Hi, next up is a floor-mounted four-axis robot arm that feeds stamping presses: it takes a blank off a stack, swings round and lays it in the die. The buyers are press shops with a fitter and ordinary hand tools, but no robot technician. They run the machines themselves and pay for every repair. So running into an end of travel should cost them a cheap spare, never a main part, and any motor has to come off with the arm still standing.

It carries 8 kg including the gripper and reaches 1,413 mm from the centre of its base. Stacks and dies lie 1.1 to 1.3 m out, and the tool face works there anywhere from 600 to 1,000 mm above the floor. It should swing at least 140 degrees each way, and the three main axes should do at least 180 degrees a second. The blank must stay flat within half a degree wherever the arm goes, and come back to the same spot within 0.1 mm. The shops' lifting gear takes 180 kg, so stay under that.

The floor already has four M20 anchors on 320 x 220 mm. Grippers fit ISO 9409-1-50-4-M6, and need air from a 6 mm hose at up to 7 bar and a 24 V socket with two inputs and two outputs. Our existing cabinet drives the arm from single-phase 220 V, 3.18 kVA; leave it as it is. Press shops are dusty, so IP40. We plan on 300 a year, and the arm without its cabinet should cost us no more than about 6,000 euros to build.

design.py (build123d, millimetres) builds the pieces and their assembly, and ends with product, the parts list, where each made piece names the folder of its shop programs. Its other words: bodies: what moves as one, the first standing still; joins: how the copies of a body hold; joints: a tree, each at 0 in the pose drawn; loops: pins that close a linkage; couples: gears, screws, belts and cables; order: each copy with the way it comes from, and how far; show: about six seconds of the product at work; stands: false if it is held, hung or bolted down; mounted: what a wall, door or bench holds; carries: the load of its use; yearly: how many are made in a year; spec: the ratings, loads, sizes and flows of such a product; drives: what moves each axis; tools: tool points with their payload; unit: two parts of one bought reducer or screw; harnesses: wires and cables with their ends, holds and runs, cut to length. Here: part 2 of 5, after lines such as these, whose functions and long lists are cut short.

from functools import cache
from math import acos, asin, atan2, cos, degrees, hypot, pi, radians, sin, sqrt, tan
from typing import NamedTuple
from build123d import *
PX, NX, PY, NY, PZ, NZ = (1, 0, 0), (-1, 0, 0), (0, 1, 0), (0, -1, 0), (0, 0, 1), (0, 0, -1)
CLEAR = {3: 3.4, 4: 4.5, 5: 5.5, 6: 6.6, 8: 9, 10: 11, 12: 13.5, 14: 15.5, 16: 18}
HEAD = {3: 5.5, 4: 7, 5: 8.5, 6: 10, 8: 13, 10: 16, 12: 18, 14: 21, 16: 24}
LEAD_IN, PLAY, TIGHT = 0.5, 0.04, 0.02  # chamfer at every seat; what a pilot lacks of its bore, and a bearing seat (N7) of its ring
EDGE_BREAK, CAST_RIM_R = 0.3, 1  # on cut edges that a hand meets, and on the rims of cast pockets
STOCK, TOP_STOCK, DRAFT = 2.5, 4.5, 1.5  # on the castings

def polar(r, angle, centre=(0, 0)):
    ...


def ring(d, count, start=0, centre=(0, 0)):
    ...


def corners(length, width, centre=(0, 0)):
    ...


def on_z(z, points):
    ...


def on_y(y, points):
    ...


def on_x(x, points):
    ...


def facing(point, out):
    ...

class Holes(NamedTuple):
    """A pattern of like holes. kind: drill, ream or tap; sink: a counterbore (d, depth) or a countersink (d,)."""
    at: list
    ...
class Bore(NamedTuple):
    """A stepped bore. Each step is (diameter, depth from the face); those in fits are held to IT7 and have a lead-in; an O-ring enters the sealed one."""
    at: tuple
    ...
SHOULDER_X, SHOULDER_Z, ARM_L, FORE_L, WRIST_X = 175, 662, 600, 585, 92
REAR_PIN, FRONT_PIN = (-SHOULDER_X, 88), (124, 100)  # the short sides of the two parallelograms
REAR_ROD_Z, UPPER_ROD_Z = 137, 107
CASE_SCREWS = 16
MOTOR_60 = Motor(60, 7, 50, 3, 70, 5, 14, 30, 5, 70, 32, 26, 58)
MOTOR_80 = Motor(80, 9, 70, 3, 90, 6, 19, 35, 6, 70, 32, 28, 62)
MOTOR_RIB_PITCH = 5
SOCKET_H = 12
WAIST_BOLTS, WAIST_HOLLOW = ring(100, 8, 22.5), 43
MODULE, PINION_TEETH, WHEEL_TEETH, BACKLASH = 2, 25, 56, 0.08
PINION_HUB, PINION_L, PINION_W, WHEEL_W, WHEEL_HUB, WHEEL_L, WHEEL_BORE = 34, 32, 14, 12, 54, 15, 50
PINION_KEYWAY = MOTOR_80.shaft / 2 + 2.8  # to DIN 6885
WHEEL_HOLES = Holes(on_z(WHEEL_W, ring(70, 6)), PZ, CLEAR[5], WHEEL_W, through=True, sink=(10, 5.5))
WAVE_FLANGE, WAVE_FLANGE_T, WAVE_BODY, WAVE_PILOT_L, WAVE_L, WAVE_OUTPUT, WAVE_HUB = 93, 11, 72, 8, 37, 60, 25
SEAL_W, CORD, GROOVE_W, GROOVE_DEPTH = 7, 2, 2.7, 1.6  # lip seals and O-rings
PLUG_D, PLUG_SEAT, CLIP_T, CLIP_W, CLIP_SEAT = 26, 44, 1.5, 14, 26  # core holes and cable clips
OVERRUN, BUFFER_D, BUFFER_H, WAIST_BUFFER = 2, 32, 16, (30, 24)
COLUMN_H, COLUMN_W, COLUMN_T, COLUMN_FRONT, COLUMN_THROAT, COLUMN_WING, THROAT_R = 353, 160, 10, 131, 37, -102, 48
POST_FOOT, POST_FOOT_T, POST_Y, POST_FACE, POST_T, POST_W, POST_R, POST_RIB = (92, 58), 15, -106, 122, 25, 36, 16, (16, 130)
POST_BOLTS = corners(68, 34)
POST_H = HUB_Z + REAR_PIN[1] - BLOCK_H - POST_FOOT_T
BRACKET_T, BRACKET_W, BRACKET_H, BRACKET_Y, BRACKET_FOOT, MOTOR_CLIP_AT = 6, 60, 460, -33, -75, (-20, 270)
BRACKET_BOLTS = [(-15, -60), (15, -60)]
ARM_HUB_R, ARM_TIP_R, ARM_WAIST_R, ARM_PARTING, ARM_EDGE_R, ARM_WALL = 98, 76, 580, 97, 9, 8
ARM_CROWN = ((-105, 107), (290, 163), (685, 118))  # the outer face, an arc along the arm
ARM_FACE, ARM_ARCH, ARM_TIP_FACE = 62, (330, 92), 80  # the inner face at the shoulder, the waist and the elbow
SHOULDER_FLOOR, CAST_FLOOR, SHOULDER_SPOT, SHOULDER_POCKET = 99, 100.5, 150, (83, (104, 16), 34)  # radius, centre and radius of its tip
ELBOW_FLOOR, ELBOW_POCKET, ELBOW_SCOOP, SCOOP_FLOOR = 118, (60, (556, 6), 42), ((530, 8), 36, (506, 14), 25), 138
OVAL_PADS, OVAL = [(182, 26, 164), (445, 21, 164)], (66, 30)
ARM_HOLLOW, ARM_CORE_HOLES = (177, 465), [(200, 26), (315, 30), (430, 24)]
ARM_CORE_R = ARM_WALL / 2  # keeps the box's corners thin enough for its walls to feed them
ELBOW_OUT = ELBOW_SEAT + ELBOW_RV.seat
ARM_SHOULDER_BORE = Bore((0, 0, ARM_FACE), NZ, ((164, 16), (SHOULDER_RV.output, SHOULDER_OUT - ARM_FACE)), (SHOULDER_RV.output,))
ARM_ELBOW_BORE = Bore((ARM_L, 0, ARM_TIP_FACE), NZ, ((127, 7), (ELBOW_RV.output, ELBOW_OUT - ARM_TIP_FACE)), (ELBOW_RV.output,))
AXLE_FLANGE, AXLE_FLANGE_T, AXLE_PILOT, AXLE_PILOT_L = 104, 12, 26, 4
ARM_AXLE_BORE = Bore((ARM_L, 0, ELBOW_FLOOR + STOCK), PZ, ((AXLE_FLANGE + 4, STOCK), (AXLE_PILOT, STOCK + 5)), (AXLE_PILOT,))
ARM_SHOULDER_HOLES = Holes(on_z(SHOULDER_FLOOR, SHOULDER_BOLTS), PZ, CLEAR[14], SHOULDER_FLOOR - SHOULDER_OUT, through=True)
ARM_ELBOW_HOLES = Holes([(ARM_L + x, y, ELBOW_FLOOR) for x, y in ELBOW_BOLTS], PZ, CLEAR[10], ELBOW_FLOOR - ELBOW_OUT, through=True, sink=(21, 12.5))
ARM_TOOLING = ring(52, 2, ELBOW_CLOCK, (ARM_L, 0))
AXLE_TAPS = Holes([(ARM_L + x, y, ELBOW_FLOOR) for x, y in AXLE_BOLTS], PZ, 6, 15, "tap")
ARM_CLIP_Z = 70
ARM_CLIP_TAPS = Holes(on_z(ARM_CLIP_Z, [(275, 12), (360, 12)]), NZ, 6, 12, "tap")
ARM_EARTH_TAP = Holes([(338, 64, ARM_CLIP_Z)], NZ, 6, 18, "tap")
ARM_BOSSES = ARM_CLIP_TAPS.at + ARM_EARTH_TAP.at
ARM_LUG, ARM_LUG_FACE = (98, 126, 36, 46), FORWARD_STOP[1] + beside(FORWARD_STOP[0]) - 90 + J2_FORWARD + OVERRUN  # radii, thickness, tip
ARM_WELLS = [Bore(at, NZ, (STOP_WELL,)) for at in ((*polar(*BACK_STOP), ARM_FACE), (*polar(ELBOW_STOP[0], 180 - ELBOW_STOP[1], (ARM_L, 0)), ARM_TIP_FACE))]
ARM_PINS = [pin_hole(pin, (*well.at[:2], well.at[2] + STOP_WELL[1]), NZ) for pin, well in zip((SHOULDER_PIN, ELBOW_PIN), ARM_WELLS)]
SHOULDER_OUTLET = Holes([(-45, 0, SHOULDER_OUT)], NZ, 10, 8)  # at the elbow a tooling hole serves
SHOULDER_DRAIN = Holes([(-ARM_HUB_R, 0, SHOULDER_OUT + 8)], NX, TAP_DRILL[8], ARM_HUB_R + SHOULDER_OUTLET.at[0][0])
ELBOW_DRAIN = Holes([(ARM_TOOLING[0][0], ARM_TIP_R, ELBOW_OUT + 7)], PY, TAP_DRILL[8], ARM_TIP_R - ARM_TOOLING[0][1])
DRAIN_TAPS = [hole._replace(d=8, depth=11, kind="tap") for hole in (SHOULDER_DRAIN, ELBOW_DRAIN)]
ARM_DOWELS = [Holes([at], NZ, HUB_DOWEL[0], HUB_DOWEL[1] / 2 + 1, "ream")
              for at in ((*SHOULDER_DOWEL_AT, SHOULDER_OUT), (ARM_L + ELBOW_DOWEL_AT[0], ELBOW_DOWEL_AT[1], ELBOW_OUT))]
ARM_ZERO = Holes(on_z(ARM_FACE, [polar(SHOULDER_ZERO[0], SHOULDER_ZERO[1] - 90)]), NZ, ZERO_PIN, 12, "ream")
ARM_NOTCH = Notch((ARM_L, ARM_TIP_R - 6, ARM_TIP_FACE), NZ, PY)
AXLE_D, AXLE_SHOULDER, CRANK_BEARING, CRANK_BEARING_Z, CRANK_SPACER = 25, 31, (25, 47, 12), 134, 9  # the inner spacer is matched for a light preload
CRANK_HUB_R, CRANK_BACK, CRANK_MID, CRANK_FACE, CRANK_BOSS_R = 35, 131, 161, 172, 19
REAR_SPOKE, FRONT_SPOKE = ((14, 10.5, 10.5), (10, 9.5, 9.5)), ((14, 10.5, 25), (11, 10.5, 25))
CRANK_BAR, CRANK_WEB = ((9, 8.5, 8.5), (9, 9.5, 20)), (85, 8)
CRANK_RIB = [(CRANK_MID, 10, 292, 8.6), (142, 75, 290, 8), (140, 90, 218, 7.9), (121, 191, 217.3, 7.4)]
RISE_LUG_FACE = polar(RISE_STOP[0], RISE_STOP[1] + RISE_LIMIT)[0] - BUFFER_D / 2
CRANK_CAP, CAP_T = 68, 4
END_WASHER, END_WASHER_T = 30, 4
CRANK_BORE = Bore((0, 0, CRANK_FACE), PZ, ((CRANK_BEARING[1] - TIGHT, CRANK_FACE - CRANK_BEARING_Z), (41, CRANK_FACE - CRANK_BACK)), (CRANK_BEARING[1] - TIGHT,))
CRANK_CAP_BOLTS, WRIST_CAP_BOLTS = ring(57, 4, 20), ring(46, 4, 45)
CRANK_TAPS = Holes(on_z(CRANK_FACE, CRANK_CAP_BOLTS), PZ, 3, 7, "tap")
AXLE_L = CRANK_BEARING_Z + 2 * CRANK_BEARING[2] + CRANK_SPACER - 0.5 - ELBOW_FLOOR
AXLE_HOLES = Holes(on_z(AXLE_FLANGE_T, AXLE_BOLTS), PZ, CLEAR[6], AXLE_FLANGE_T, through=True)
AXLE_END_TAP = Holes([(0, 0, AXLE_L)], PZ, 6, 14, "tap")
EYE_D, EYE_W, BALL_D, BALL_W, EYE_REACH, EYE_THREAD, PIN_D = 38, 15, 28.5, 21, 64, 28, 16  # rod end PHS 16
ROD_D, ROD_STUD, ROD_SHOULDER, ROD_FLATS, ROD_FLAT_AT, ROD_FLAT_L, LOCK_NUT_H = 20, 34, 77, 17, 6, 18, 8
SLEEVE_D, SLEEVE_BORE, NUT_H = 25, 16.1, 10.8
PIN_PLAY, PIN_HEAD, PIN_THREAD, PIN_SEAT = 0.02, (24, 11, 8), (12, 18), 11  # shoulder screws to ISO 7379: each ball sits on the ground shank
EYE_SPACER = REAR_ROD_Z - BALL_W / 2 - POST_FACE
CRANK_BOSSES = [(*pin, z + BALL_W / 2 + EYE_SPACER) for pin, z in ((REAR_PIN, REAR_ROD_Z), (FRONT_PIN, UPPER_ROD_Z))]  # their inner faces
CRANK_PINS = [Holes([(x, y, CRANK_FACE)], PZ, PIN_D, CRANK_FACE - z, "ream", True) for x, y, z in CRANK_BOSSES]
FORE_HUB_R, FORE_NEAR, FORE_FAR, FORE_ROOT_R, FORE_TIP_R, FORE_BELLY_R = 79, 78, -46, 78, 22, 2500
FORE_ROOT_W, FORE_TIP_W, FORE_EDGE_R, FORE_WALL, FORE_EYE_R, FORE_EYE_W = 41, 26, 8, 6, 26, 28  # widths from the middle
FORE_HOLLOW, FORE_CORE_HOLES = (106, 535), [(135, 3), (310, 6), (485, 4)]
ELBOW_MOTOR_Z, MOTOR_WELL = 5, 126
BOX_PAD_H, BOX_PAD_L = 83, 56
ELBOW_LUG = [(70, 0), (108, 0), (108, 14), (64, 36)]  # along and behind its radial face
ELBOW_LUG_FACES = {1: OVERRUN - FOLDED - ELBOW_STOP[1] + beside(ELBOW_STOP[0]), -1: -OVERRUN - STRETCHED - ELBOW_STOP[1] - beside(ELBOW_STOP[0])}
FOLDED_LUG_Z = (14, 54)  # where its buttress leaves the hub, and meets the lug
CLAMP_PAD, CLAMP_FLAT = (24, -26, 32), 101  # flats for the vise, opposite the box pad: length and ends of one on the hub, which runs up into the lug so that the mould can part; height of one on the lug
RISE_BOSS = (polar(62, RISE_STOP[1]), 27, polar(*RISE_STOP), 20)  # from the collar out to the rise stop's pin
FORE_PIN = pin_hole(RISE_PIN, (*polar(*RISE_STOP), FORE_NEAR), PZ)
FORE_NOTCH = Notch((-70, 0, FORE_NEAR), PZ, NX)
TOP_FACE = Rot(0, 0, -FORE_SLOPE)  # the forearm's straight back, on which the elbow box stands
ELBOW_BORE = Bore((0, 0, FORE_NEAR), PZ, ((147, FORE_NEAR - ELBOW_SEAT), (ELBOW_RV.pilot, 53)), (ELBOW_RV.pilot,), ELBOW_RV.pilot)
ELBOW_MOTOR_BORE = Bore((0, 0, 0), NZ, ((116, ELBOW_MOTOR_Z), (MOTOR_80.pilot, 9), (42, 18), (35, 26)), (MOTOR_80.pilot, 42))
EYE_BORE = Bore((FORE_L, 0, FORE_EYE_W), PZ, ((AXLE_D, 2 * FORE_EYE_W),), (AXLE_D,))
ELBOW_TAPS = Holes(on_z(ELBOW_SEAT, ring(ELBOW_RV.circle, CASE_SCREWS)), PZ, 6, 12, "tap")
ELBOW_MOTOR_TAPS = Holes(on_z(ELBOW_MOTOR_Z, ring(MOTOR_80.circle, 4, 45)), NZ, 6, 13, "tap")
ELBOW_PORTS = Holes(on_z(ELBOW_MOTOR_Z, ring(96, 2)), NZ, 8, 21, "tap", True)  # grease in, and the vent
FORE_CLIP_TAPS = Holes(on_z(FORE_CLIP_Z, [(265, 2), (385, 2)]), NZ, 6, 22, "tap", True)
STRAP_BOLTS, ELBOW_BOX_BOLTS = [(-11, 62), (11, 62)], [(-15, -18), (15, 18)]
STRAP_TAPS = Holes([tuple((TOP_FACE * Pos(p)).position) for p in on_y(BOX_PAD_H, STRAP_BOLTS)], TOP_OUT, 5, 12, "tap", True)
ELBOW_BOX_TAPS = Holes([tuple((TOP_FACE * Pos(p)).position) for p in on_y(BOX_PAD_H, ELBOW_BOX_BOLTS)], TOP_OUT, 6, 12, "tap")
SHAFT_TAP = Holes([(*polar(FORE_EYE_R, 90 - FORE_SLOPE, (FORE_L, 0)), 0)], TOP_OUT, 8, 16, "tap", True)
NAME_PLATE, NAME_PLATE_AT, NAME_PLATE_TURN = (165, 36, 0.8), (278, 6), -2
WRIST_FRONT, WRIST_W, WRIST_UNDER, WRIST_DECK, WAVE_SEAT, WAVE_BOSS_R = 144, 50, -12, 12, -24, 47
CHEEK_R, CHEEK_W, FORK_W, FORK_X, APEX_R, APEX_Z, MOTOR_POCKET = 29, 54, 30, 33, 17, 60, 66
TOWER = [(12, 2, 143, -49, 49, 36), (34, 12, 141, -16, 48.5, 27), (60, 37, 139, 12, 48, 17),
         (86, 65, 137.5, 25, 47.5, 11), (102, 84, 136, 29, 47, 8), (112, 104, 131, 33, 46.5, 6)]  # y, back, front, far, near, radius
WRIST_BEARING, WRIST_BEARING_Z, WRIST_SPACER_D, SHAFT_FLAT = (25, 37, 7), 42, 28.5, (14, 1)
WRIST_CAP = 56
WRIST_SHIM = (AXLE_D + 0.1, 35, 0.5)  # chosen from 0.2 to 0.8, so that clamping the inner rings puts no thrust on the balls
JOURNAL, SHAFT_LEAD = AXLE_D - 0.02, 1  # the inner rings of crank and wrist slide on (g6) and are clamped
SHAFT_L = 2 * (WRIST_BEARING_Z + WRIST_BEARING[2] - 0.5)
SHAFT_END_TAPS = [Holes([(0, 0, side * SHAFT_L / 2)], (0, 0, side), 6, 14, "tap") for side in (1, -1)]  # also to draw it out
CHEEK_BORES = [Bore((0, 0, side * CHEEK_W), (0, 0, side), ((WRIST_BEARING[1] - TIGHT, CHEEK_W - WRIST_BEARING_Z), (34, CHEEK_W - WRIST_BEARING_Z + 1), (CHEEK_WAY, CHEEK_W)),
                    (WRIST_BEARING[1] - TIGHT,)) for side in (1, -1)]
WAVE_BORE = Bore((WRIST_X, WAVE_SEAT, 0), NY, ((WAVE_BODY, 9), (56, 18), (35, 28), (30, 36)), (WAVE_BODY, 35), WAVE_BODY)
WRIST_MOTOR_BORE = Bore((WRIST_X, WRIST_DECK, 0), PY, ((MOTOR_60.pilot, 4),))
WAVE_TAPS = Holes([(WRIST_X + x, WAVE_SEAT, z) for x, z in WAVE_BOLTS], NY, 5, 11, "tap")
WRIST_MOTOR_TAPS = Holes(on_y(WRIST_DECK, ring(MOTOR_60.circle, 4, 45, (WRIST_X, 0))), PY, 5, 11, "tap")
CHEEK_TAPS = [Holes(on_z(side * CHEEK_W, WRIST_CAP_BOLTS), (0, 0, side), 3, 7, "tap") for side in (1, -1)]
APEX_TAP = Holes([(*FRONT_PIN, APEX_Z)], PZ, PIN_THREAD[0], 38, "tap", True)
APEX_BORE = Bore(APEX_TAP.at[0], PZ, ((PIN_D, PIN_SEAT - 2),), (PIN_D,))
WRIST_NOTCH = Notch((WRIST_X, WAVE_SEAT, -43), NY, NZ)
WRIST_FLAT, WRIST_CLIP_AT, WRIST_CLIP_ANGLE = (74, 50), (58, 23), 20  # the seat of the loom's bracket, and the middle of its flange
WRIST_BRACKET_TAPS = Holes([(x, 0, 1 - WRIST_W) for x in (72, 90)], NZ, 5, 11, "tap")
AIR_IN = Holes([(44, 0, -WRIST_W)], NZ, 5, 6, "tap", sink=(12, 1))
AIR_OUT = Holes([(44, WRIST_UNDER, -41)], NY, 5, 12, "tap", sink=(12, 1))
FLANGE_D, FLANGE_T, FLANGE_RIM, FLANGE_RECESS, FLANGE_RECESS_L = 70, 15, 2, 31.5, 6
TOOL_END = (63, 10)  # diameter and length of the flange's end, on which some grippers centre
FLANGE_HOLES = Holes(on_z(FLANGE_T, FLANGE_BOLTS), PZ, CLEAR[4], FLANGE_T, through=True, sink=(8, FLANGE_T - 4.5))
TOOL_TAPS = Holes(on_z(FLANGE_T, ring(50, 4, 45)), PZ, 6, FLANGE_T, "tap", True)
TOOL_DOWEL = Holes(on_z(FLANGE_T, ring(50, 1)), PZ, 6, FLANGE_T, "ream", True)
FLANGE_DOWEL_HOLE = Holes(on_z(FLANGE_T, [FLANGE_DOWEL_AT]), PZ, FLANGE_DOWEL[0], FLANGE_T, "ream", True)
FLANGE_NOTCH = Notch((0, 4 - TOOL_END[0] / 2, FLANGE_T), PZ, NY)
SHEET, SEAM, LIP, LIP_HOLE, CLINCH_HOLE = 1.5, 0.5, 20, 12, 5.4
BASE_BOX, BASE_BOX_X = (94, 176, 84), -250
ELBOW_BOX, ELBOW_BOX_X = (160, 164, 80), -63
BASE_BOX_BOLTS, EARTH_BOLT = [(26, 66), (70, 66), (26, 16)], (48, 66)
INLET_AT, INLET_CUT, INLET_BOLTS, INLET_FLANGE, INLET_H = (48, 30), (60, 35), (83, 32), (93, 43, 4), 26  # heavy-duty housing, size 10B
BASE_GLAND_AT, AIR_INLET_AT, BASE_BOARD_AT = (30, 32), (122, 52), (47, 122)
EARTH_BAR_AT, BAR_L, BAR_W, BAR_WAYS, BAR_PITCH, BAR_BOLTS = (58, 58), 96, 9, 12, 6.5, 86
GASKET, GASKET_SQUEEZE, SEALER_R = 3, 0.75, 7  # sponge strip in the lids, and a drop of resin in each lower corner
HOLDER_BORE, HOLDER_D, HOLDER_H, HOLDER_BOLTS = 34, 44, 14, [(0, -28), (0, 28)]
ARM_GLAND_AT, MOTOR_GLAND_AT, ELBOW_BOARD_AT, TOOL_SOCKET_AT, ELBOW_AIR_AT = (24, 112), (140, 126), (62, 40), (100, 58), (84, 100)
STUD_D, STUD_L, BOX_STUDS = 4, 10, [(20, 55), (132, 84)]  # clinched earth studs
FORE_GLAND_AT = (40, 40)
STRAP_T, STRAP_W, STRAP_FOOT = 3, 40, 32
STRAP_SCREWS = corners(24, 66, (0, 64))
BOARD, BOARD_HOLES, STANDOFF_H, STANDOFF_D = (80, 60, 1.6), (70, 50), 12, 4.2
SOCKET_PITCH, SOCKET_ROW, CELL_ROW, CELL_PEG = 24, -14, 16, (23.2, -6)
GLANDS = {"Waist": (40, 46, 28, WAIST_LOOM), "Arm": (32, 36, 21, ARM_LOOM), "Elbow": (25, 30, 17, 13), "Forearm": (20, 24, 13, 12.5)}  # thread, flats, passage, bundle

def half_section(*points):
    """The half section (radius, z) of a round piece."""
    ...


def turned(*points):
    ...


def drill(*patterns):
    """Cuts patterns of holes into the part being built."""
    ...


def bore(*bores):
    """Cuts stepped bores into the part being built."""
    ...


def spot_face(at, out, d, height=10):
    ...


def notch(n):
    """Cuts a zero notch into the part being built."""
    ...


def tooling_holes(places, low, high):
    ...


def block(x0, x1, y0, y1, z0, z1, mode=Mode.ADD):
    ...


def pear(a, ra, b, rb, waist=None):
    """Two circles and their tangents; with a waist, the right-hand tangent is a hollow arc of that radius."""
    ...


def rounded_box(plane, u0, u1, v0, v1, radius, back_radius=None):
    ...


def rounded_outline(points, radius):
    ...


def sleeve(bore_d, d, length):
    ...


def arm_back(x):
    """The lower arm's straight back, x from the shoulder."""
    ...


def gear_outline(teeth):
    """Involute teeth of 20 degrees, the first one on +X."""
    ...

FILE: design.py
def make_waist_pinion():
    with BuildPart() as pinion:
        extrude(gear_outline(PINION_TEETH), PINION_W, dir=PZ)
        with BuildSketch():
            Circle(PINION_HUB / 2)
        extrude(amount=PINION_L)
        bore(Bore((0, 0, PINION_L), PZ, ((MOTOR_80.shaft, PINION_L),), (MOTOR_80.shaft,)))
        block(0, PINION_KEYWAY, -MOTOR_80.key / 2, MOTOR_80.key / 2, 0, PINION_L, Mode.SUBTRACT)
    return pinion.part


def make_waist_wheel():
    with BuildPart() as wheel:
        extrude(gear_outline(WHEEL_TEETH), WHEEL_W, dir=PZ)
        with BuildSketch():
            Circle(WHEEL_HUB / 2)
        extrude(amount=WHEEL_L)
        bore(Bore((0, 0, 0), NZ, ((WHEEL_BORE, WHEEL_L),), (WHEEL_BORE,)))
        drill(WHEEL_HOLES)
    return wheel.part


END_WASHER_HOLE = Holes([(0, 0, END_WASHER_T)], PZ, CLEAR[6], END_WASHER_T, through=True, sink=(13.5,))
POST_TAP = Holes([(0, POST_H, POST_T)], PZ, PIN_THREAD[0], POST_T, "tap", True)
POST_BORE = Bore(POST_TAP.at[0], PZ, ((PIN_D, PIN_SEAT),), (PIN_D,))
POST_HOLES = Holes(on_z(POST_FOOT_T, POST_BOLTS), PZ, CLEAR[8], POST_FOOT_T, through=True)


def make_end_washer():
    with BuildPart() as washer:
        with BuildSketch():
            Circle(END_WASHER / 2)
        extrude(amount=END_WASHER_T)
        drill(END_WASHER_HOLE)
    return washer.part


def make_post_foot():
    with BuildPart() as foot:
        with BuildSketch():
            RectangleRounded(*POST_FOOT, 5)
        extrude(amount=POST_FOOT_T)
        drill(POST_HOLES)
    return foot.part


def make_rod_post():
    neck = POST_R - 3
    rise = POST_H - sqrt(POST_R**2 - neck**2)
    with BuildPart() as post:
        with BuildSketch() as outline:
            Polygon((-POST_W / 2, 0), (POST_W / 2, 0), (neck, rise), (-neck, rise), align=None)
            with Locations((0, POST_H)):
                Circle(POST_R)
            fillet(outline.vertices().filter_by_position(Axis.Y, rise - 1, rise + 1), 20)
        extrude(amount=POST_T)
        bore(POST_BORE)
        drill(POST_TAP)
    return post.part


def make_post_rib():
    with BuildPart() as rib:
        with BuildSketch():
            Polygon((0, 0), (POST_RIB[0], 0), (7, POST_RIB[1]), (0, POST_RIB[1]), align=None)
        extrude(amount=COLUMN_T)
    return rib.part


# Lower arm


def height_at(curve, x):
    return max(p.Y for p in curve.find_intersection_points(Edge.make_line((x, -500), (x, 500))))


def arm_arch():
    return Edge.make_spline([(100, ARM_FACE - STOCK), ARM_ARCH, (520, ARM_TIP_FACE - STOCK)], [PX, PX])


def arm_outline():
    return pear((0, 0), ARM_HUB_R, (ARM_L, 0), ARM_TIP_R, ARM_WAIST_R)


@cache
def arm_room():
    crown, waist = Edge.make_three_point_arc(*ARM_CROWN), arm_outline().edges().filter_by(GeomType.CIRCLE).sort_by(SortBy.RADIUS)[-1]
    stations = [ARM_HOLLOW[0] + (ARM_HOLLOW[1] - ARM_HOLLOW[0]) * k / 5 for k in range(6)]
    with BuildPart() as room:
        loft([rounded_box(Plane.YZ.offset(x), height_at(waist, x) + ARM_WALL + 1, arm_back(x) - ARM_WALL - 1,
                          height_at(arm_arch(), x) + ARM_WALL, height_at(crown, x) - ARM_WALL, ARM_CORE_R) for x in stations])
    return room.part


@cache
def arm_casting():
    """As cast, without its core."""
    outline = Plane.XY.offset(ARM_PARTING) * arm_outline()
    left, right = ARM_CROWN[0][0], ARM_CROWN[2][0]
    with BuildPart() as inner_half:
        extrude(outline, ARM_FACE - STOCK - 1 - ARM_PARTING, taper=DRAFT)
        with BuildSketch(Plane.XZ):
            with BuildLine():
                add(arm_arch())
                Polyline(arm_arch() @ 1, (right, ARM_TIP_FACE - STOCK), (right, 0), (left, 0), (left, ARM_FACE - STOCK), arm_arch() @ 0)
            make_face()
        extrude(amount=120, both=True, mode=Mode.SUBTRACT)
        faces = [f for f in inner_half.faces() if f.normal_at().Z < -0.5]
        fillet([e for f in faces for e in f.edges() if sum(e in g.edges() for g in faces) == 1], 4)
    with BuildPart() as arm:
        extrude(outline, 75, taper=DRAFT)
        with BuildSketch(Plane.XZ):
            with BuildLine():
                ThreePointArc(*ARM_CROWN)
                Polyline(ARM_CROWN[2], (right, 200), (left, 200), ARM_CROWN[0])
            make_face()
        extrude(amount=120, both=True, mode=Mode.SUBTRACT)
        fillet(arm.faces().sort_by(Axis.Z)[-1].edges(), ARM_EDGE_R)
        # Pear-shaped pockets over both hubs
        extrude(Plane.XY.offset(CAST_FLOOR) * pear((0, 0), *SHOULDER_POCKET), 70, taper=-4, mode=Mode.SUBTRACT)
        fillet(arm.edges().filter_by_position(Axis.Z, CAST_FLOOR - 0.01, CAST_FLOOR + 0.01), 4)
        extrude(Plane.XY.offset(ELBOW_FLOOR + STOCK) * pear((ARM_L, 0), *ELBOW_POCKET), 50, taper=-4, mode=Mode.SUBTRACT)
        fillet([e for wire in arm.faces().sort_by(Axis.Z)[-1].inner_wires() for e in wire.edges()], CAST_RIM_R)
        extrude(Plane.XY.offset(SCOOP_FLOOR) * pear(*ELBOW_SCOOP), 30, taper=-8, mode=Mode.SUBTRACT)
        for x, y, top in OVAL_PADS:
            with BuildSketch(Plane.XY.offset(top - 11)):
                with Locations((x, y)):
                    SlotOverall(OVAL[0] + 2, OVAL[1] + 2, rotation=90)
            extrude(amount=11 + STOCK, taper=12)
        add(inner_half.part)
        with BuildSketch(Plane.XY.offset(ARM_PARTING - 1)):
            with Locations(*[p[:2] for p in ARM_BOSSES]):
                Circle(12)
        extrude(amount=ARM_CLIP_Z - STOCK - ARM_PARTING + 1, taper=4)
        for (x, y), seat in zip(ARM_CORE_HOLES, ARM_PLUG_Z):
            with BuildSketch(Plane.XY.offset(ARM_PARTING - 1)):
                with Locations((x, y)):
                    Circle(21)
            extrude(amount=seat - STOCK - ARM_PARTING + 1, taper=5)
        # The forward stop's lug, and its buttress on the hub
        inner, outer, thickness, tip = ARM_LUG
        for rows in (((tip - 2, inner - 2, outer + 2, 2), (ARM_FACE - 1, inner - 2.5, outer + 2.5, 2.5)),
                     ((ARM_FACE - 2, 84, outer + 3, 3), (ARM_FACE + 5, 83, outer + 3.2, 3.2), (ARM_PARTING - 1, 83, ARM_HUB_R + 4, 4))):
            loft([Rot(0, 0, ARM_LUG_FACE) * rounded_box(Plane.XY.offset(z), u0, u1, -grow, thickness + grow, 5) for z, u0, u1, grow in rows], ruled=True)
    return arm.part


def arm_lug(z):
    return Rot(0, 0, ARM_LUG_FACE) * rounded_box(Plane.XY.offset(z), *ARM_LUG[:2], 0, ARM_LUG[2], 4)


ARM_PLUG_Z = (72, 90, 85)
ARM_PLUG_BORES = [Bore((*p, z), NZ, ((PLUG_D, 18),)) for p, z in zip(ARM_CORE_HOLES, ARM_PLUG_Z)]
TOOLING_TAPS = Holes(on_z(ELBOW_FLOOR, ARM_TOOLING), PZ, 8, ELBOW_FLOOR - ELBOW_OUT, "tap", True)  # plugged, as they open on the grease
OVAL_TAPS = [Holes([(x, y - 15, top), (x, y + 15, top)], PZ, 6, 17, "tap", True) for x, y, top in OVAL_PADS]


def make_lower_arm():
    with BuildPart() as arm:
        add(arm_casting())
        add(arm_room(), mode=Mode.SUBTRACT)
        block(-110, 170, -110, 140, 0, ARM_FACE, Mode.SUBTRACT)
        extrude(arm_lug(ARM_LUG[3]), ARM_FACE - ARM_LUG[3])
        spot_face((0, 0, SHOULDER_FLOOR), PZ, SHOULDER_SPOT)
        block(440, 690, -90, 90, 0, ARM_TIP_FACE, Mode.SUBTRACT)
        for x, y, top in OVAL_PADS:
            block(x - 20, x + 20, y - 40, y + 40, top, top + 5, Mode.SUBTRACT)
        for at in ARM_BOSSES:
            spot_face(at, NZ, CLIP_SEAT)
        for hole in ARM_PLUG_BORES:
            spot_face(hole.at, NZ, PLUG_SEAT)
        bore(ARM_SHOULDER_BORE, ARM_ELBOW_BORE, ARM_AXLE_BORE, *ARM_PLUG_BORES, *ARM_WELLS)
        drill(ARM_SHOULDER_HOLES, ARM_ELBOW_HOLES, AXLE_TAPS, ARM_CLIP_TAPS, *OVAL_TAPS, *tooling_holes(ARM_TOOLING, ELBOW_OUT, ELBOW_FLOOR), TOOLING_TAPS)
        drill(ARM_EARTH_TAP, *ARM_PINS, *ARM_DOWELS, ARM_ZERO, SHOULDER_OUTLET, *DRAIN_TAPS, SHOULDER_DRAIN, ELBOW_DRAIN)
        notch(ARM_NOTCH)
    return arm.part


# Forearm


def fore_width(x):
    return FORE_ROOT_W + (FORE_TIP_W - FORE_ROOT_W) * x / FORE_L


def fore_outline():
    return pear((0, 0), FORE_ROOT_R, (FORE_L, 0), FORE_TIP_R, FORE_BELLY_R)


FORE_PLUG_BORES = [Bore((x, y, -round(fore_width(x) + 1)), NZ, ((PLUG_D, 11),)) for x, y in FORE_CORE_HOLES]

@cache
def forearm_room():
    edges = fore_outline().edges()
    top, belly = edges.filter_by(GeomType.LINE)[0], edges.filter_by(GeomType.CIRCLE).sort_by(SortBy.RADIUS)[-1]
    stations = [FORE_HOLLOW[0] + (FORE_HOLLOW[1] - FORE_HOLLOW[0]) * k / 4 for k in range(5)]
    with BuildPart() as room:
        loft([rounded_box(Plane.YZ.offset(x), height_at(belly, x) + FORE_WALL + 0.5, height_at(top, x) - FORE_WALL - 0.5,
                          FORE_WALL - fore_width(x), fore_width(x) - FORE_WALL, 5) for x in stations])
    return room.part


@cache
def forearm_casting():
    """As cast, without its core."""
    lean, near = tan(radians(DRAFT)), FORE_NEAR + TOP_STOCK
    with BuildPart() as beam:
        extrude(fore_outline(), 50, taper=DRAFT)
        with BuildSketch(Plane.XZ):
            Polygon((-100, fore_width(-100)), (650, fore_width(650)), (650, 60), (-100, 60), align=None)
        extrude(amount=100, both=True, mode=Mode.SUBTRACT)
        fillet(max(beam.faces(), key=lambda f: f.normal_at().Z).edges(), FORE_EDGE_R)
        mirror(about=Plane.XY)
    with BuildPart() as forearm:
        revolve(half_section((0, FORE_FAR), (FORE_HUB_R + 2 + FORE_FAR * 4 * lean, FORE_FAR), (FORE_HUB_R + 2, 0), (FORE_HUB_R, near), (0, near)), Axis.Z)
        fillet(forearm.edges().filter_by(GeomType.CIRCLE).sort_by(Axis.Z)[0], 3)
        add(beam.part)
        # The collar flares into the beam's side
        with BuildPart(mode=Mode.PRIVATE) as flare:
            with BuildSketch(Plane.XZ):
                with BuildLine():
                    RadiusArc((FORE_HUB_R - 0.5, 62), (FORE_HUB_R + 28, 36), -30)
                    Polyline((FORE_HUB_R + 28, 36), (FORE_HUB_R + 28, 30), (70, 30), (70, 62), (FORE_HUB_R - 0.5, 62))
                make_face()
            revolve(axis=Axis.Z)
            loft([rounded_box(Plane.YZ.offset(x), low, high, 0, 70, 30) for x, low, high in ((30, -68, 72), (115, -54, 64))], mode=Mode.INTERSECT)
        add(flare.part)
        with BuildSketch():
            with Locations((FORE_L, 0)):
                Circle(FORE_EYE_R)
        extrude(amount=FORE_EYE_W + STOCK, both=True, taper=DRAFT)
        pad = TOP_FACE * rounded_box(Plane.XY, -BOX_PAD_L / 2, BOX_PAD_L / 2, 66, BOX_PAD_H + TOP_STOCK, 3)
        clamp = TOP_FACE * rounded_box(Plane.XY, -CLAMP_PAD[0] / 2, CLAMP_PAD[0] / 2, -BOX_PAD_H - STOCK, -70, 2)
        lost = (ARM_TIP_FACE - BUFFER_H) * lean  # to the draft, at the buffer's height
        folded, stretched = (Rot(0, 0, face) * rounded_outline([(u, side * (v - lost)) for u, v in ELBOW_LUG[::side]], 3) for side, face in ELBOW_LUG_FACES.items())
        with BuildPart():
            extrude(folded, near - 0.5, taper=DRAFT)
            (root, low), (tip, high) = zip((ELBOW_LUG[0][0], ELBOW_LUG[1][0] + 2), FOLDED_LUG_Z)
            revolve(half_section((0, low), (root, low), (tip, high), (tip, near), (0, near)), Axis.Z, mode=Mode.INTERSECT)
        for sketch, height in ((pad, FORE_NEAR - 1.5), (pad, -36), (clamp, CLAMP_PAD[1]), (clamp, CLAMP_PAD[2]),
                               (stretched, near - 0.5), (stretched, -4), (pear(*RISE_BOSS), near - 0.5), (pear(*RISE_BOSS), -4)):
            extrude(sketch, height, taper=DRAFT)
        for (x, y, z), r in [(p, 11) for p in FORE_CLIP_TAPS.at] + [(hole.at, 18) for hole in FORE_PLUG_BORES]:
            with BuildSketch(Plane.XY.offset(3 - fore_width(x))):
                with Locations((x, y)):
                    Circle(r)
            extrude(amount=z - STOCK + fore_width(x) - 3, taper=5)
        # The well in which the elbow's motor is sunk
        revolve(half_section((0, 0), (MOTOR_WELL / 2 - 3, 0), (MOTOR_WELL / 2, -3), (MOTOR_WELL / 2 + 2, FORE_FAR), (0, FORE_FAR)), Axis.Z, mode=Mode.SUBTRACT)
        fillet(forearm.edges(Select.LAST).filter_by(GeomType.CIRCLE).group_by(Axis.Z)[0].sort_by(SortBy.RADIUS)[0], CAST_RIM_R)
    return forearm.part


def make_forearm():
    with BuildPart() as forearm:
        add(forearm_casting())
        add(forearm_room(), mode=Mode.SUBTRACT)
        spot_face((0, 0, FORE_NEAR), PZ, 260)
        for side in (1, -1):
            spot_face((FORE_L, 0, side * FORE_EYE_W), (0, 0, side), 2 * FORE_EYE_R + 4)
        for at in FORE_CLIP_TAPS.at:
            spot_face(at, NZ, CLIP_SEAT)
        for hole in FORE_PLUG_BORES:
            spot_face(hole.at, NZ, PLUG_SEAT)
        with Locations(TOP_FACE):
            block(-35, 35, BOX_PAD_H, BOX_PAD_H + 8, -50, 90, Mode.SUBTRACT)
            block(-20, 20, -BOX_PAD_H, -BOX_PAD_H - 8, -50, FOLDED_LUG_Z[0], Mode.SUBTRACT)
            block(-40, 20, -CLAMP_FLAT, -CLAMP_FLAT - 8, -50, 90, Mode.SUBTRACT)
        bore(ELBOW_BORE, ELBOW_MOTOR_BORE, EYE_BORE, *FORE_PLUG_BORES)
        drill(ELBOW_TAPS, ELBOW_MOTOR_TAPS, ELBOW_PORTS, FORE_CLIP_TAPS, STRAP_TAPS, ELBOW_BOX_TAPS, SHAFT_TAP, FORE_PIN)
        notch(FORE_NOTCH)
    return forearm.part


def make_name_plate():
    with BuildPart() as plate:
        with BuildSketch():
            RectangleRounded(*NAME_PLATE[:2], 2)
        extrude(amount=NAME_PLATE[2])
    return plate.part


# Bell crank and rods


def spoke(start, end, root, tip):
    """An oval bar, in two halves that meet on the parting."""
    way = end - start
    for side in (1, -1):
        sections = []
        for at, (width, outer, inner) in ((start, root), (end, tip)):
            height = outer if side > 0 else inner
            plane = Plane(at - Vector(0, 0, height * sin(radians(8))) * side, x_dir=Vector(0, 0, side).cross(way), z_dir=way)
            arc = Edge.make_ellipse(width, height, plane, 8, 172)
            sections.append(Face(Wire([arc, Edge.make_line(arc @ 1, arc @ 0)])))
        loft(sections)


@cache
def crank_casting():
    with BuildPart() as crank:
        for centre, r, back in [((0, 0), CRANK_HUB_R, CRANK_BACK)] + [((x, y), CRANK_BOSS_R, z) for x, y, z in CRANK_BOSSES]:
            for height in (CRANK_FACE + STOCK, back - STOCK):
                with BuildSketch(Plane.XY.offset(CRANK_MID)):
                    with Locations(centre):
                        Circle(r)
                extrude(amount=height - CRANK_MID, taper=DRAFT)
        hub, rear, front = (Vector(*p, CRANK_MID) for p in ((0, 0), REAR_PIN, FRONT_PIN))
        for pin, ends in ((rear, REAR_SPOKE), (front, FRONT_SPOKE)):
            spoke(hub + (pin - hub).normalized() * 20, pin, *ends)
        spoke(rear, front, *CRANK_BAR)
        along = Plane((*REAR_PIN, 0), front - rear, PZ)
        loft([rounded_box(along.offset(z), start, end, -half, half, 3) for z, start, end, half in CRANK_RIB], ruled=True)
        # A web fills the sharp corner at the rear pin
        on_bar, on_spoke = (rear + (p - rear).normalized() * CRANK_WEB[0] for p in (front, hub))
        with BuildSketch(Plane.XY.offset(CRANK_MID)):
            with BuildLine():
                Polyline((on_bar.X, on_bar.Y), REAR_PIN, (on_spoke.X, on_spoke.Y))
                RadiusArc((on_spoke.X, on_spoke.Y), (on_bar.X, on_bar.Y), 26)
            make_face()
        extrude(amount=CRANK_WEB[1] / 2, both=True, taper=5)
    return crank.part


def make_bell_crank():
    with BuildPart() as crank:
        add(crank_casting())
        block(-210, 160, -50, 130, CRANK_FACE, CRANK_FACE + 5, Mode.SUBTRACT)
        spot_face((0, 0, CRANK_BACK), NZ, 2 * CRANK_HUB_R + 6)
        for at in CRANK_BOSSES:
            spot_face(at, NZ, 2 * CRANK_BOSS_R + 4)
        block(RISE_LUG_FACE, RISE_LUG_FACE + 18, 80, 115, 110, CRANK_RIB[2][0], Mode.SUBTRACT)
        bore(CRANK_BORE)
        drill(*CRANK_PINS, CRANK_TAPS)
    return crank.part


def make_crank_axle():
    r, pilot, shoulder = JOURNAL / 2, (AXLE_PILOT - PLAY) / 2, CRANK_BEARING_Z - ELBOW_FLOOR
    with BuildPart() as axle:
        revolve(half_section((0, -AXLE_PILOT_L), (pilot - LEAD_IN, -AXLE_PILOT_L), (pilot, LEAD_IN - AXLE_PILOT_L), (pilot, 0), (AXLE_FLANGE / 2, 0),
                             (AXLE_FLANGE / 2, AXLE_FLANGE_T - 2), (AXLE_FLANGE / 2 - 2, AXLE_FLANGE_T), (AXLE_SHOULDER / 2, AXLE_FLANGE_T),
                             (AXLE_SHOULDER / 2, shoulder), (r, shoulder), (r, AXLE_L - LEAD_IN), (r - LEAD_IN, AXLE_L), (0, AXLE_L)), Axis.Z)
        drill(AXLE_HOLES, AXLE_END_TAP)
    return axle.part


def cap_holes(bolts):
    return Holes(on_z(CAP_T, bolts), PZ, CLEAR[3], CAP_T, through=True, sink=(6.8,))


CRANK_SPIGOT = (CRANK_BEARING[1], 41, CRANK_FACE - CRANK_BEARING_Z - 2 * CRANK_BEARING[2] - CRANK_SPACER)  # outside, inside, length
WRIST_SPIGOT = (WRIST_BEARING[1], 33, CHEEK_W - WRIST_BEARING_Z - WRIST_BEARING[2] - 0.05)


def bearing_cap(d, spigot, bolts):
    """Its spigot bears on the outer ring."""
    outer, inner, length = (spigot[0] - 0.1) / 2, spigot[1] / 2, spigot[2]
    with BuildPart() as cap:
        revolve(half_section((0, 0), (inner, 0), (inner, -length), (outer - LEAD_IN, -length), (outer, LEAD_IN - length), (outer, 0), (d / 2, 0),
                             (d / 2, CAP_T - LEAD_IN), (d / 2 - LEAD_IN, CAP_T), (0, CAP_T)), Axis.Z)
        drill(cap_holes(bolts))
    return cap.part


def make_crank_cap():
    return bearing_cap(CRANK_CAP, CRANK_SPIGOT, CRANK_CAP_BOLTS)


def make_wrist_cap():
    return bearing_cap(WRIST_CAP, WRIST_SPIGOT, WRIST_CAP_BOLTS)


# Sleeves: bore, outside, length
INNER_SPACER = (AXLE_D + 0.1, AXLE_SHOULDER, CRANK_SPACER)
OUTER_SPACER = (CRANK_SPIGOT[1], CRANK_BEARING[1] - 0.1, CRANK_SPACER)
WRIST_SPACER = (AXLE_D + 0.1, WRIST_SPACER_D, WRIST_BEARING_Z - FORE_EYE_W - WRIST_SHIM[2])
ROD_SPACER = (SLEEVE_BORE, SLEEVE_D, EYE_SPACER)
WRIST_SLEEVE = (SLEEVE_BORE, SLEEVE_D, UPPER_ROD_Z - BALL_W / 2 - APEX_Z)


def make_inner_spacer():
    return sleeve(*INNER_SPACER)


def make_outer_spacer():
    return sleeve(*OUTER_SPACER)


def make_wrist_spacer():
    return sleeve(*WRIST_SPACER)


def make_rod_spacer():
    return sleeve(*ROD_SPACER)


def make_wrist_sleeve():
    return sleeve(*WRIST_SLEEVE)


def rod_flats(centres):
    return ROD_SHOULDER + ROD_FLAT_AT, centres - ROD_SHOULDER - ROD_FLAT_AT - ROD_FLAT_L


def tie_rod(centres):
    """From the centre of its first eye, along Z. The second stud has a left-hand thread: turning the rod levels the flange."""
    a, b, r = ROD_SHOULDER, centres - ROD_SHOULDER, PIN_D / 2
    with BuildPart() as rod:
        revolve(half_section((0, a - ROD_STUD), (r - 1.5, a - ROD_STUD), (r, a - ROD_STUD + 1.5), (r, a), (ROD_D / 2, a), (ROD_D / 2, b), (r, b),
                             (r, b + ROD_STUD - 1.5), (r - 1.5, b + ROD_STUD), (0, b + ROD_STUD)), Axis.Z)
        for z in rod_flats(centres):
            for side in (1, -1):
                block(side * ROD_FLATS / 2, side * ROD_D, -ROD_D, ROD_D, z, z + ROD_FLAT_L, Mode.SUBTRACT)
    return rod.part


def make_rear_rod():
    return tie_rod(ARM_L)


def make_upper_rod():
    return tie_rod(FORE_L)


# Wrist


@cache
def wrist_casting():
    """As cast, parted level with its pivot."""
    with BuildPart() as wrist:
        plan = rounded_box(Plane.XZ, 0, WRIST_FRONT, -WRIST_W, WRIST_W, 36, 4)
        extrude(plan, -WRIST_UNDER, taper=DRAFT)
        extrude(plan, -WRIST_DECK, taper=DRAFT)
        loft([rounded_box(Plane.XZ.offset(-y), back, front, far, near, radius, 4) for y, back, front, far, near, radius in TOWER])
        cheek = CHEEK_W + STOCK + 1
        with BuildPart():
            revolve(half_section((0, -cheek), (CHEEK_R, -cheek), (CHEEK_R, -WRIST_W - 2), (CHEEK_R + 2, 2 - WRIST_W), (CHEEK_R + 2, WRIST_W - 2),
                                 (CHEEK_R, WRIST_W + 2), (CHEEK_R, cheek), (0, cheek)), Axis.Z)
            extrude(rounded_box(Plane.XZ, -50, 50, 0.2 - cheek, cheek - 0.2, 4), 40, both=True, taper=DRAFT, mode=Mode.INTERSECT)
        add(Pos(*FRONT_PIN) * turned((0, 32), (APEX_R - 2, 32), (APEX_R, 34), (APEX_R, APEX_Z + STOCK), (0, APEX_Z + STOCK)))
        with BuildSketch(Plane.XZ.offset(-WRIST_UNDER)):
            with Locations((WRIST_X, 0)):
                Circle(WAVE_BOSS_R + 0.5)
        extrude(amount=WRIST_UNDER - WAVE_SEAT + STOCK, taper=DRAFT)
        # The motor's pocket and the fork
        half = MOTOR_POCKET / 2
        extrude(rounded_box(Plane.XZ.offset(-WRIST_DECK - STOCK), WRIST_X - half, WRIST_X + half, -half, half, 10), -120, taper=-DRAFT, mode=Mode.SUBTRACT)
        extrude(rounded_box(Plane.XZ, -60, FORK_X, -FORK_W, FORK_W, 4), 90, both=True, taper=-DRAFT, mode=Mode.SUBTRACT)
    return wrist.part


WRIST_MOTOR_SEAT = MOTOR_60.frame + 4


def make_wrist_housing():
    with BuildPart() as wrist:
        add(wrist_casting())
        for side in (1, -1):
            spot_face((0, 0, side * CHEEK_W), (0, 0, side), 2 * CHEEK_R + 6)
        spot_face(APEX_TAP.at[0], PZ, 50)
        spot_face(WAVE_BORE.at, NY, 100)
        with BuildSketch(Plane.XZ.offset(-WRIST_DECK)):
            with Locations((WRIST_X, 0)):
                RectangleRounded(WRIST_MOTOR_SEAT, WRIST_MOTOR_SEAT, 10)
        extrude(amount=-5, mode=Mode.SUBTRACT)
        block(WRIST_FLAT[0] - WRIST_FLAT[1] / 2, WRIST_FLAT[0] + WRIST_FLAT[1] / 2, -40, 40, 1 - WRIST_W, -CHEEK_W, Mode.SUBTRACT)
        bore(*CHEEK_BORES, WAVE_BORE, WRIST_MOTOR_BORE, APEX_BORE)
        drill(WAVE_TAPS, WRIST_MOTOR_TAPS, *CHEEK_TAPS, APEX_TAP, AIR_IN, AIR_OUT, WRIST_BRACKET_TAPS)
        notch(WRIST_NOTCH)
    return wrist.part


def make_wrist_shaft():
    with BuildPart() as shaft:
        Cylinder(JOURNAL / 2, SHAFT_L)
        chamfer(shaft.edges().filter_by(GeomType.CIRCLE), SHAFT_LEAD)
        drill(*SHAFT_END_TAPS)
        block(-AXLE_D, AXLE_D, AXLE_D / 2 - SHAFT_FLAT[1], AXLE_D, -SHAFT_FLAT[0] / 2, SHAFT_FLAT[0] / 2, Mode.SUBTRACT)
    return shaft.part


def make_tool_flange():
    r, register, recess = FLANGE_D / 2, WAVE_OUTPUT / 2, FLANGE_RECESS / 2
    end, collar = TOOL_END[0] / 2, FLANGE_T - TOOL_END[1]
    with BuildPart() as flange:
        revolve(half_section((0, 0), (register, 0), (register, LEAD_IN - FLANGE_RIM), (register + LEAD_IN, -FLANGE_RIM), (r, -FLANGE_RIM), (r, collar - 1),
                             (r - 1, collar), (end, collar), (end, FLANGE_T - LEAD_IN), (end - LEAD_IN, FLANGE_T),
                             (recess + LEAD_IN, FLANGE_T), (recess, FLANGE_T - LEAD_IN), (recess, FLANGE_T - FLANGE_RECESS_L),
                             (0, FLANGE_T - FLANGE_RECESS_L)), Axis.Z)
        drill(FLANGE_HOLES, TOOL_TAPS, TOOL_DOWEL, FLANGE_DOWEL_HOLE)
        notch(FLANGE_NOTCH)
    return flange.part


# Sheet metal: every bend has an inner radius of one thickness


def bend(start, end, first, second, t=SHEET):
    """A square bend round the line start to end, from the direction first to the direction second."""
    plane = Plane(start, x_dir=first, z_dir=Vector(first).cross(Vector(second)))
    with BuildSketch(plane) as section:
        Circle(2 * t)
        Circle(t, mode=Mode.SUBTRACT)
        Rectangle(2 * t, 2 * t, align=Align.MIN, mode=Mode.INTERSECT)
    way = Vector(end) - Vector(start)
    extrude(section.sketch, way.length, dir=way.normalized())


def pierced(at, out, d, t=SHEET):
    return Holes(at, out, d, t, through=True)


def lid_nuts(size):
    """Clinch nuts in a box's side and back walls, for its lid."""
    length, height, depth = size
    return (pierced(on_z(0, [(x, height - LIP_HOLE) for x in (length / 2 - 22, length / 2 + 22)]), NZ, CLINCH_HOLE),
            pierced(on_x(0, [(y, depth - LIP_HOLE) for y in (25, height - 25)]), NX, CLINCH_HOLE))


def tray(size):
    (length, height, depth), t, b = size, SHEET, 2 * SHEET
    with BuildPart() as part:
        block(b, length - b, b, height - b, 0, t)
        block(0, t, SEAM, height - t - SEAM, b, depth - b)
        block(length - t, length, SEAM, height - t - SEAM, b, depth - t - SEAM)
        block(t + SEAM, length - t - SEAM, 0, t, b, depth - t - SEAM)
        bend((b, b, b), (b, height - b, b), NZ, NX)
        bend((length - b, b, b), (length - b, height - b, b), NZ, PX)
        bend((b, b, b), (length - b, b, b), NZ, NY)
        drill(*lid_nuts(size))
    return part.part


def lid(size):
    (length, height, depth), t, b = size, SHEET, 2 * SHEET
    with BuildPart() as part:
        block(t, length, SEAM, height - b, depth - t, depth)
        block(0, length, height - t, height, t, depth - b)
        block(b, length - b, height - LIP, height - b, -t, 0)
        block(-t, 0, SEAM, height - b, depth - LIP, depth - b)
        bend((t, height - b, depth - b), (length, height - b, depth - b), PZ, PY)
        bend((b, height - b, t), (length - b, height - b, t), PY, NZ)
        bend((t, SEAM, depth - b), (t, height - b, depth - b), PZ, NX)
        for nuts in lid_nuts(size):
            drill(pierced([tuple(seat.position) for seat in nuts.seats(t)], nuts.out, 5))
    return part.part


def gasket(size):
    """Stuck into a lid, it bears on the inside of the tray's whole rim and fills the upper corners."""
    (length, height, depth), edge = size, SHEET - GASKET_SQUEEZE
    top, face, inner = height - SHEET, depth - SHEET, edge + GASKET
    with BuildPart() as strip:
        block(edge, length - edge, edge, top, edge, face)
        fillet(strip.edges().filter_by(Axis.Y).group_by(Axis.Z)[0], SHEET + GASKET_SQUEEZE)
        fillet(strip.edges().filter_by(Axis.X).group_by(Axis.Z)[-1].sort_by(Axis.Y)[-1], SHEET)
        block(0, length, 0, top - GASKET, 0, face - GASKET, Mode.SUBTRACT)
        block(inner, length - inner, inner, height, inner, depth, Mode.SUBTRACT)
    return strip.part


def make_corner_seal():
    with BuildPart() as dab:
        Box(2 * SEALER_R, 2 * SEALER_R, 2 * SEALER_R, align=Align.MIN)
        fillet(dab.edges().group_by(Axis.Z)[0], SHEET)
        Sphere(SEALER_R, rotation=(0, 0, 180), mode=Mode.INTERSECT)
    return dab.part


INLET_NUTS = pierced(on_x(0, corners(*INLET_BOLTS, INLET_AT)), NX, CLINCH_HOLE)
EARTH_BAR_HOLES = pierced(on_x(0, ring(BAR_BOLTS, 2, 0, EARTH_BAR_AT)), NX, CLEAR[4])
AIR_INLET_HOLE = pierced([(0, *AIR_INLET_AT)], NX, 12.2)
BASE_GLAND_HOLE = pierced([(BASE_BOX[0], *BASE_GLAND_AT)], PX, GLANDS["Waist"][0] + 0.3)
BASE_STANDOFFS = pierced(on_z(0, corners(*BOARD_HOLES, BASE_BOARD_AT)), NZ, STANDOFF_D)
HOLDER_AT = (BASE_BOX[0] / 2 - 18, BASE_BOX[1], BASE_BOX[2] / 2)
HOLDER_NUTS = pierced([(HOLDER_AT[0] + x, HOLDER_AT[1], HOLDER_AT[2] + z) for x, z in HOLDER_BOLTS], PY, CLINCH_HOLE)
ARM_GLAND_HOLE = pierced([(*ARM_GLAND_AT, 0)], NZ, GLANDS["Arm"][0] + 0.3)
MOTOR_GLAND_HOLE = pierced([(*MOTOR_GLAND_AT, 0)], NZ, GLANDS["Elbow"][0] + 0.3)
FORE_GLAND_HOLE = pierced([(ELBOW_BOX[0], *FORE_GLAND_AT)], PX, GLANDS["Forearm"][0] + 0.3)
ELBOW_STANDOFFS = pierced(on_y(0, corners(*BOARD_HOLES, ELBOW_BOARD_AT)), NY, STANDOFF_D)
STRAP_NUTS = pierced([(x - ELBOW_BOX_X, y, ELBOW_BOX[2]) for x, y in STRAP_SCREWS], PZ, CLINCH_HOLE)
BRACKET_GLAND_HOLE = pierced([(0, 0, BRACKET_H)], PZ, GLANDS["Waist"][0] + 0.5, BRACKET_T)
BRACKET_HOLES = pierced(on_z(0, BRACKET_BOLTS), NZ, CLEAR[8], BRACKET_T)
BRACKET_CLIP_TAP = Holes(on_y(BRACKET_Y, [MOTOR_CLIP_AT]), PY, 6, BRACKET_T, "tap", True)
TOOL_SOCKET_HOLE = pierced([(*TOOL_SOCKET_AT, 0)], NZ, 16.2)
ELBOW_AIR_HOLE = pierced([(*ELBOW_AIR_AT, 0)], NZ, AIR_INLET_HOLE.d)
BOX_STUD_HOLES = pierced(on_z(0, BOX_STUDS), NZ, STUD_D)
BASE_LID_STUD = pierced([(BASE_BOX[0] - 20, BASE_BOX[1], 60)], PY, STUD_D)
ELBOW_LID_STUD = pierced([(ELBOW_BOX[0] / 2, ELBOW_BOX[1], 25)], PY, STUD_D)
WRIST_FLANGE = Plane((*WRIST_CLIP_AT, 0), (*polar(1, WRIST_CLIP_ANGLE), 0), (*polar(1, WRIST_CLIP_ANGLE + 90), 0))
WRIST_CLIP_TAP = Holes([tuple(WRIST_FLANGE.from_local_coords((0, 20, -STRAP_T)))], tuple(-WRIST_FLANGE.z_dir), 6, STRAP_T, "tap", True)


def make_connector_box():
    with BuildPart() as box:
        add(tray(BASE_BOX))
        with BuildSketch(Plane.YZ):
            with Locations(INLET_AT):
                RectangleRounded(*INLET_CUT, 2)
        extrude(amount=SHEET, mode=Mode.SUBTRACT)
        drill(INLET_NUTS, EARTH_BAR_HOLES, AIR_INLET_HOLE, BASE_GLAND_HOLE, BASE_STANDOFFS, pierced(on_y(0, BASE_BOX_BOLTS + [EARTH_BOLT]), NY, CLEAR[6]))
    return box.part


def make_connector_lid():
    with BuildPart() as cover:
        add(lid(BASE_BOX))
        drill(HOLDER_NUTS, BASE_LID_STUD, pierced([HOLDER_AT], PY, PLUG_D))
    return cover.part


def make_elbow_box():
    with BuildPart() as box:
        add(tray(ELBOW_BOX))
        drill(ARM_GLAND_HOLE, MOTOR_GLAND_HOLE, FORE_GLAND_HOLE, ELBOW_STANDOFFS, TOOL_SOCKET_HOLE, ELBOW_AIR_HOLE, BOX_STUD_HOLES,
              pierced([(x - ELBOW_BOX_X, 0, z + ELBOW_BOX[2] / 2) for x, z in ELBOW_BOX_BOLTS], NY, CLEAR[6]))
    return box.part


def make_elbow_lid():
    with BuildPart() as cover:
        add(lid(ELBOW_BOX))
        drill(STRAP_NUTS, ELBOW_LID_STUD)
    return cover.part


def make_box_strap():
    t, w, face = STRAP_T, STRAP_W / 2, ELBOW_BOX[2] / 2
    with BuildPart() as strap:
        block(-w, w, 2 * t, ELBOW_BOX[1] - 2, face, face + t)
        block(-w, w, 0, t, face + 2 * t, face + STRAP_FOOT)
        bend((-w, 2 * t, face + 2 * t), (w, 2 * t, face + 2 * t), NZ, NY, t)
        drill(pierced(on_z(face + t, STRAP_SCREWS), PZ, 5, t), pierced(on_y(t, STRAP_BOLTS), PY, 6, t))
    return strap.part


def make_harness_bracket():  # holds the harness high on the waist's axis, so that a long run shares the twist
    t, w = BRACKET_T, BRACKET_W / 2
    with BuildPart() as bracket:
        block(-w, w, BRACKET_FOOT, BRACKET_Y - 2 * t, 0, t)
        block(-w, w, BRACKET_Y - t, BRACKET_Y, 2 * t, BRACKET_H - 2 * t)
        block(-w, w, BRACKET_Y + t, w, BRACKET_H - t, BRACKET_H)
        for y, z, first, second in ((BRACKET_Y - 2 * t, 2 * t, NZ, PY), (BRACKET_Y + t, BRACKET_H - 2 * t, NY, PZ)):
            bend((-w, y, z), (w, y, z), first, second, t)
        fillet(bracket.edges().filter_by(Axis.Z).group_by(Axis.Y)[0], 6)
        fillet(bracket.edges().filter_by(Axis.Z).group_by(Axis.Y)[-1], 25)
        drill(BRACKET_GLAND_HOLE, BRACKET_CLIP_TAP, BRACKET_HOLES)
    return bracket.part


def make_wrist_bracket():  # carries the clip that takes the wrist loop's pull off the plugs
    t, w, (middle, length) = STRAP_T, 11, WRIST_FLAT
    back, front = (WRIST_FLANGE.from_local_coords((side * w, 2 * t, -2 * t)) for side in (-1, 1))
    left, right, neck = middle - length / 2 + 8, middle + length / 2 - 1, WRIST_FLANGE.z_dir * 2 * t
    with BuildPart() as bracket:
        with BuildSketch():
            Polygon((left, -9), (right, -9), (right, 9), *[(p.X, p.Y) for p in (front - neck, front, back)], align=None)
        extrude(amount=-t)
        with Locations(WRIST_FLANGE):
            block(-w, w, 2 * t, 30, -t, 0)
        bend(back, front, PZ, WRIST_FLANGE.z_dir, t)
        drill(WRIST_CLIP_TAP, pierced([(x, y, 0) for x, y, z in WRIST_BRACKET_TAPS.at], PZ, CLEAR[5], t))
    return bracket.part

def make_battery_board():  # joins two encoders to their trunk cable and keeps their turn counts alive
    with BuildPart() as board:
        with BuildSketch():
            Rectangle(*BOARD[:2])
            with Locations(*corners(*BOARD_HOLES)):
                Circle(1.6, mode=Mode.SUBTRACT)
            with Locations((0, CELL_ROW)), PolarLocations(0, 2), Locations(CELL_PEG):
                Circle(1.3, mode=Mode.SUBTRACT)
        extrude(amount=BOARD[2])
    return board.part


# Bought units. A motor's flange is z = 0, with its shaft toward +z and its two sockets toward +y.


def motor_section(m):
    """The frame, notched at its corners for the screws, with cooling grooves."""
    corner = m.circle / sqrt(8) - HEAD[m.screw] / 2 - 1.5
    with BuildSketch() as section:
        Rectangle(m.frame, m.frame)
        with Locations(*corners(m.frame + 2 * corner, m.frame + 2 * corner)):
            RectangleRounded(m.frame, m.frame, 4, mode=Mode.SUBTRACT)
        with PolarLocations(m.frame / 2, 4), Locations(*[(0, side * (corner - MOTOR_RIB_PITCH * (k + 1))) for side in (1, -1) for k in range(m.ribs)]):
            Rectangle(m.frame / 20, 3, mode=Mode.SUBTRACT)
    return section.sketch


def motor_sockets(m):
    """The mouths of the power socket and of the encoder socket."""
    y = m.frame / 2 + SOCKET_H
    return (m.frame / 7, y, -m.stator - m.brake / 2), (-m.frame / 5, y, -m.stator - m.brake - m.encoder / 2)


def socket_at(mouth, d, length):
    with BuildSketch(Plane(mouth, z_dir=NY)) as barrel:
        Circle(d / 2)
    extrude(barrel.sketch, length)
    add(facing(mouth, NY) * sleeve(d - 5, d - 2, SOCKET_H - 2), mode=Mode.SUBTRACT)


@cache
def motor_stator(m):
    with BuildPart() as stator:
        extrude(motor_section(m), -m.stator)
        with BuildSketch():
            RectangleRounded(m.frame, m.frame, 9)
        extrude(amount=-m.flange)
        r = (m.pilot - PLAY) / 2
        revolve(half_section((0, 0), (r, 0), (r, m.spigot - LEAD_IN), (r - LEAD_IN, m.spigot), (0, m.spigot)), Axis.Z)
        journal, gap = m.shaft / 2 + 1.55, m.frame / 4 + 0.5
        revolve(half_section((0, m.spigot), (journal, m.spigot), (journal, -m.flange), (gap, -m.flange), (gap, 8 - m.stator), (journal, 8 - m.stator),
                             (journal, -m.stator), (0, -m.stator)), Axis.Z, mode=Mode.SUBTRACT)
        face_groove(m.pilot + 2)
        drill(Holes(on_z(0, ring(m.circle, 4, 45)), PZ, CLEAR[m.screw], m.flange, through=True))
    return stator.part


@cache
def motor_rotor(m):
    r, journal, core, tail = (m.shaft - 0.02) / 2, m.shaft / 2 + 1.5, m.frame / 4, m.stator + m.brake
    with BuildPart() as rotor:
        revolve(half_section((0, m.reach), (r - LEAD_IN, m.reach), (r, m.reach - LEAD_IN), (r, m.spigot + 1), (journal, m.spigot + 1), (journal, -m.flange - 0.1),
                             (core, -m.flange - 0.1), (core, 8.1 - m.stator), (journal, 8.1 - m.stator), (journal, -m.stator - 4), (core, -m.stator - 4),
                             (core, -m.stator - 8), (4, -m.stator - 8), (4, -tail - 6), (16, -tail - 6), (16, -tail - 8), (0, -tail - 8)), Axis.Z)
        block(0, m.shaft / 2 + m.key / 2 - 0.5, 0.01 - m.key / 2, m.key / 2 - 0.01, m.spigot + 4, m.reach - 3)
        drill(shaft_tap(m))
    return rotor.part


def shaft_tap(m):
    return Holes([(0, 0, m.reach)], PZ, m.key, 16, "tap")


@cache
def motor_brake(m):
    with BuildPart() as brake:
        extrude(Plane.XY.offset(-m.stator) * motor_section(m), -m.brake)
        socket_at(motor_sockets(m)[0], 17, SOCKET_H + 4)
        bore(Bore((0, 0, -m.stator), PZ, ((m.frame / 2 + 2, 8.3), (10, m.brake))))
    return brake.part


@cache
def motor_encoder(m):
    with BuildPart() as encoder:
        with BuildSketch(Plane.XY.offset(-m.stator - m.brake)) as outline:
            Rectangle(m.cap, m.cap)
            chamfer(outline.vertices(), m.cap * 0.27)
        extrude(amount=-m.encoder)
        chamfer(encoder.edges().group_by(Axis.Z)[0], 2)
        socket_at(motor_sockets(m)[1], 12, m.frame / 2)
        bore(Bore((0, 0, -m.stator - m.brake), PZ, ((36, m.encoder - 8),)))
    return encoder.part


def face_groove(ring_bore, z=0):
    """The groove of an O-ring in a face that looks up."""
    r = (ring_bore + CORD - GROOVE_W) / 2
    revolve(half_section((r, z), (r + GROOVE_W, z), (r + GROOVE_W, z - GROOVE_DEPTH), (r, z - GROOVE_DEPTH)), Axis.Z, mode=Mode.SUBTRACT)


def pilot_groove(d, z):
    revolve(half_section((d / 2, z - GROOVE_W / 2), (d / 2, z + GROOVE_W / 2), (d / 2 - 1.5, z + GROOVE_W / 2), (d / 2 - 1.5, z - GROOVE_W / 2)), Axis.Z, mode=Mode.SUBTRACT)


RING_BACK = 5  # from a reducer's seat to the O-ring on its pilot


def reducer_case(rv):
    """The pin ring and the outer races of the two main bearings."""
    inner, pilot = rv.output / 2 + 0.05, (rv.pilot - PLAY) / 2
    with BuildPart() as case:
        revolve(half_section((inner, -rv.nose), (rv.collar / 2 - 1, -rv.nose), (rv.collar / 2, -rv.nose - 1), (rv.collar / 2, -rv.face), (rv.flange / 2, -rv.face),
                             (rv.flange / 2, -rv.seat), (pilot, -rv.seat), (pilot, 1 - rv.tail), (pilot - 1, -rv.tail), (inner, -rv.tail), (inner, 2 - rv.seat),
                             (inner + 6, 2 - rv.seat), (inner + 6, 2 - rv.face), (inner, 2 - rv.face)), Axis.Z)
        pilot_groove(rv.pilot, -rv.seat - RING_BACK)
        drill(Holes(on_z(-rv.face, ring(rv.circle, CASE_SCREWS)), PZ, CLEAR[rv.screw], rv.seat - rv.face, through=True))
    return case.part


WAIST_CARRIER_TAPS = Holes(on_z(0, WAIST_BOLTS), PZ, 10, 20, "tap")
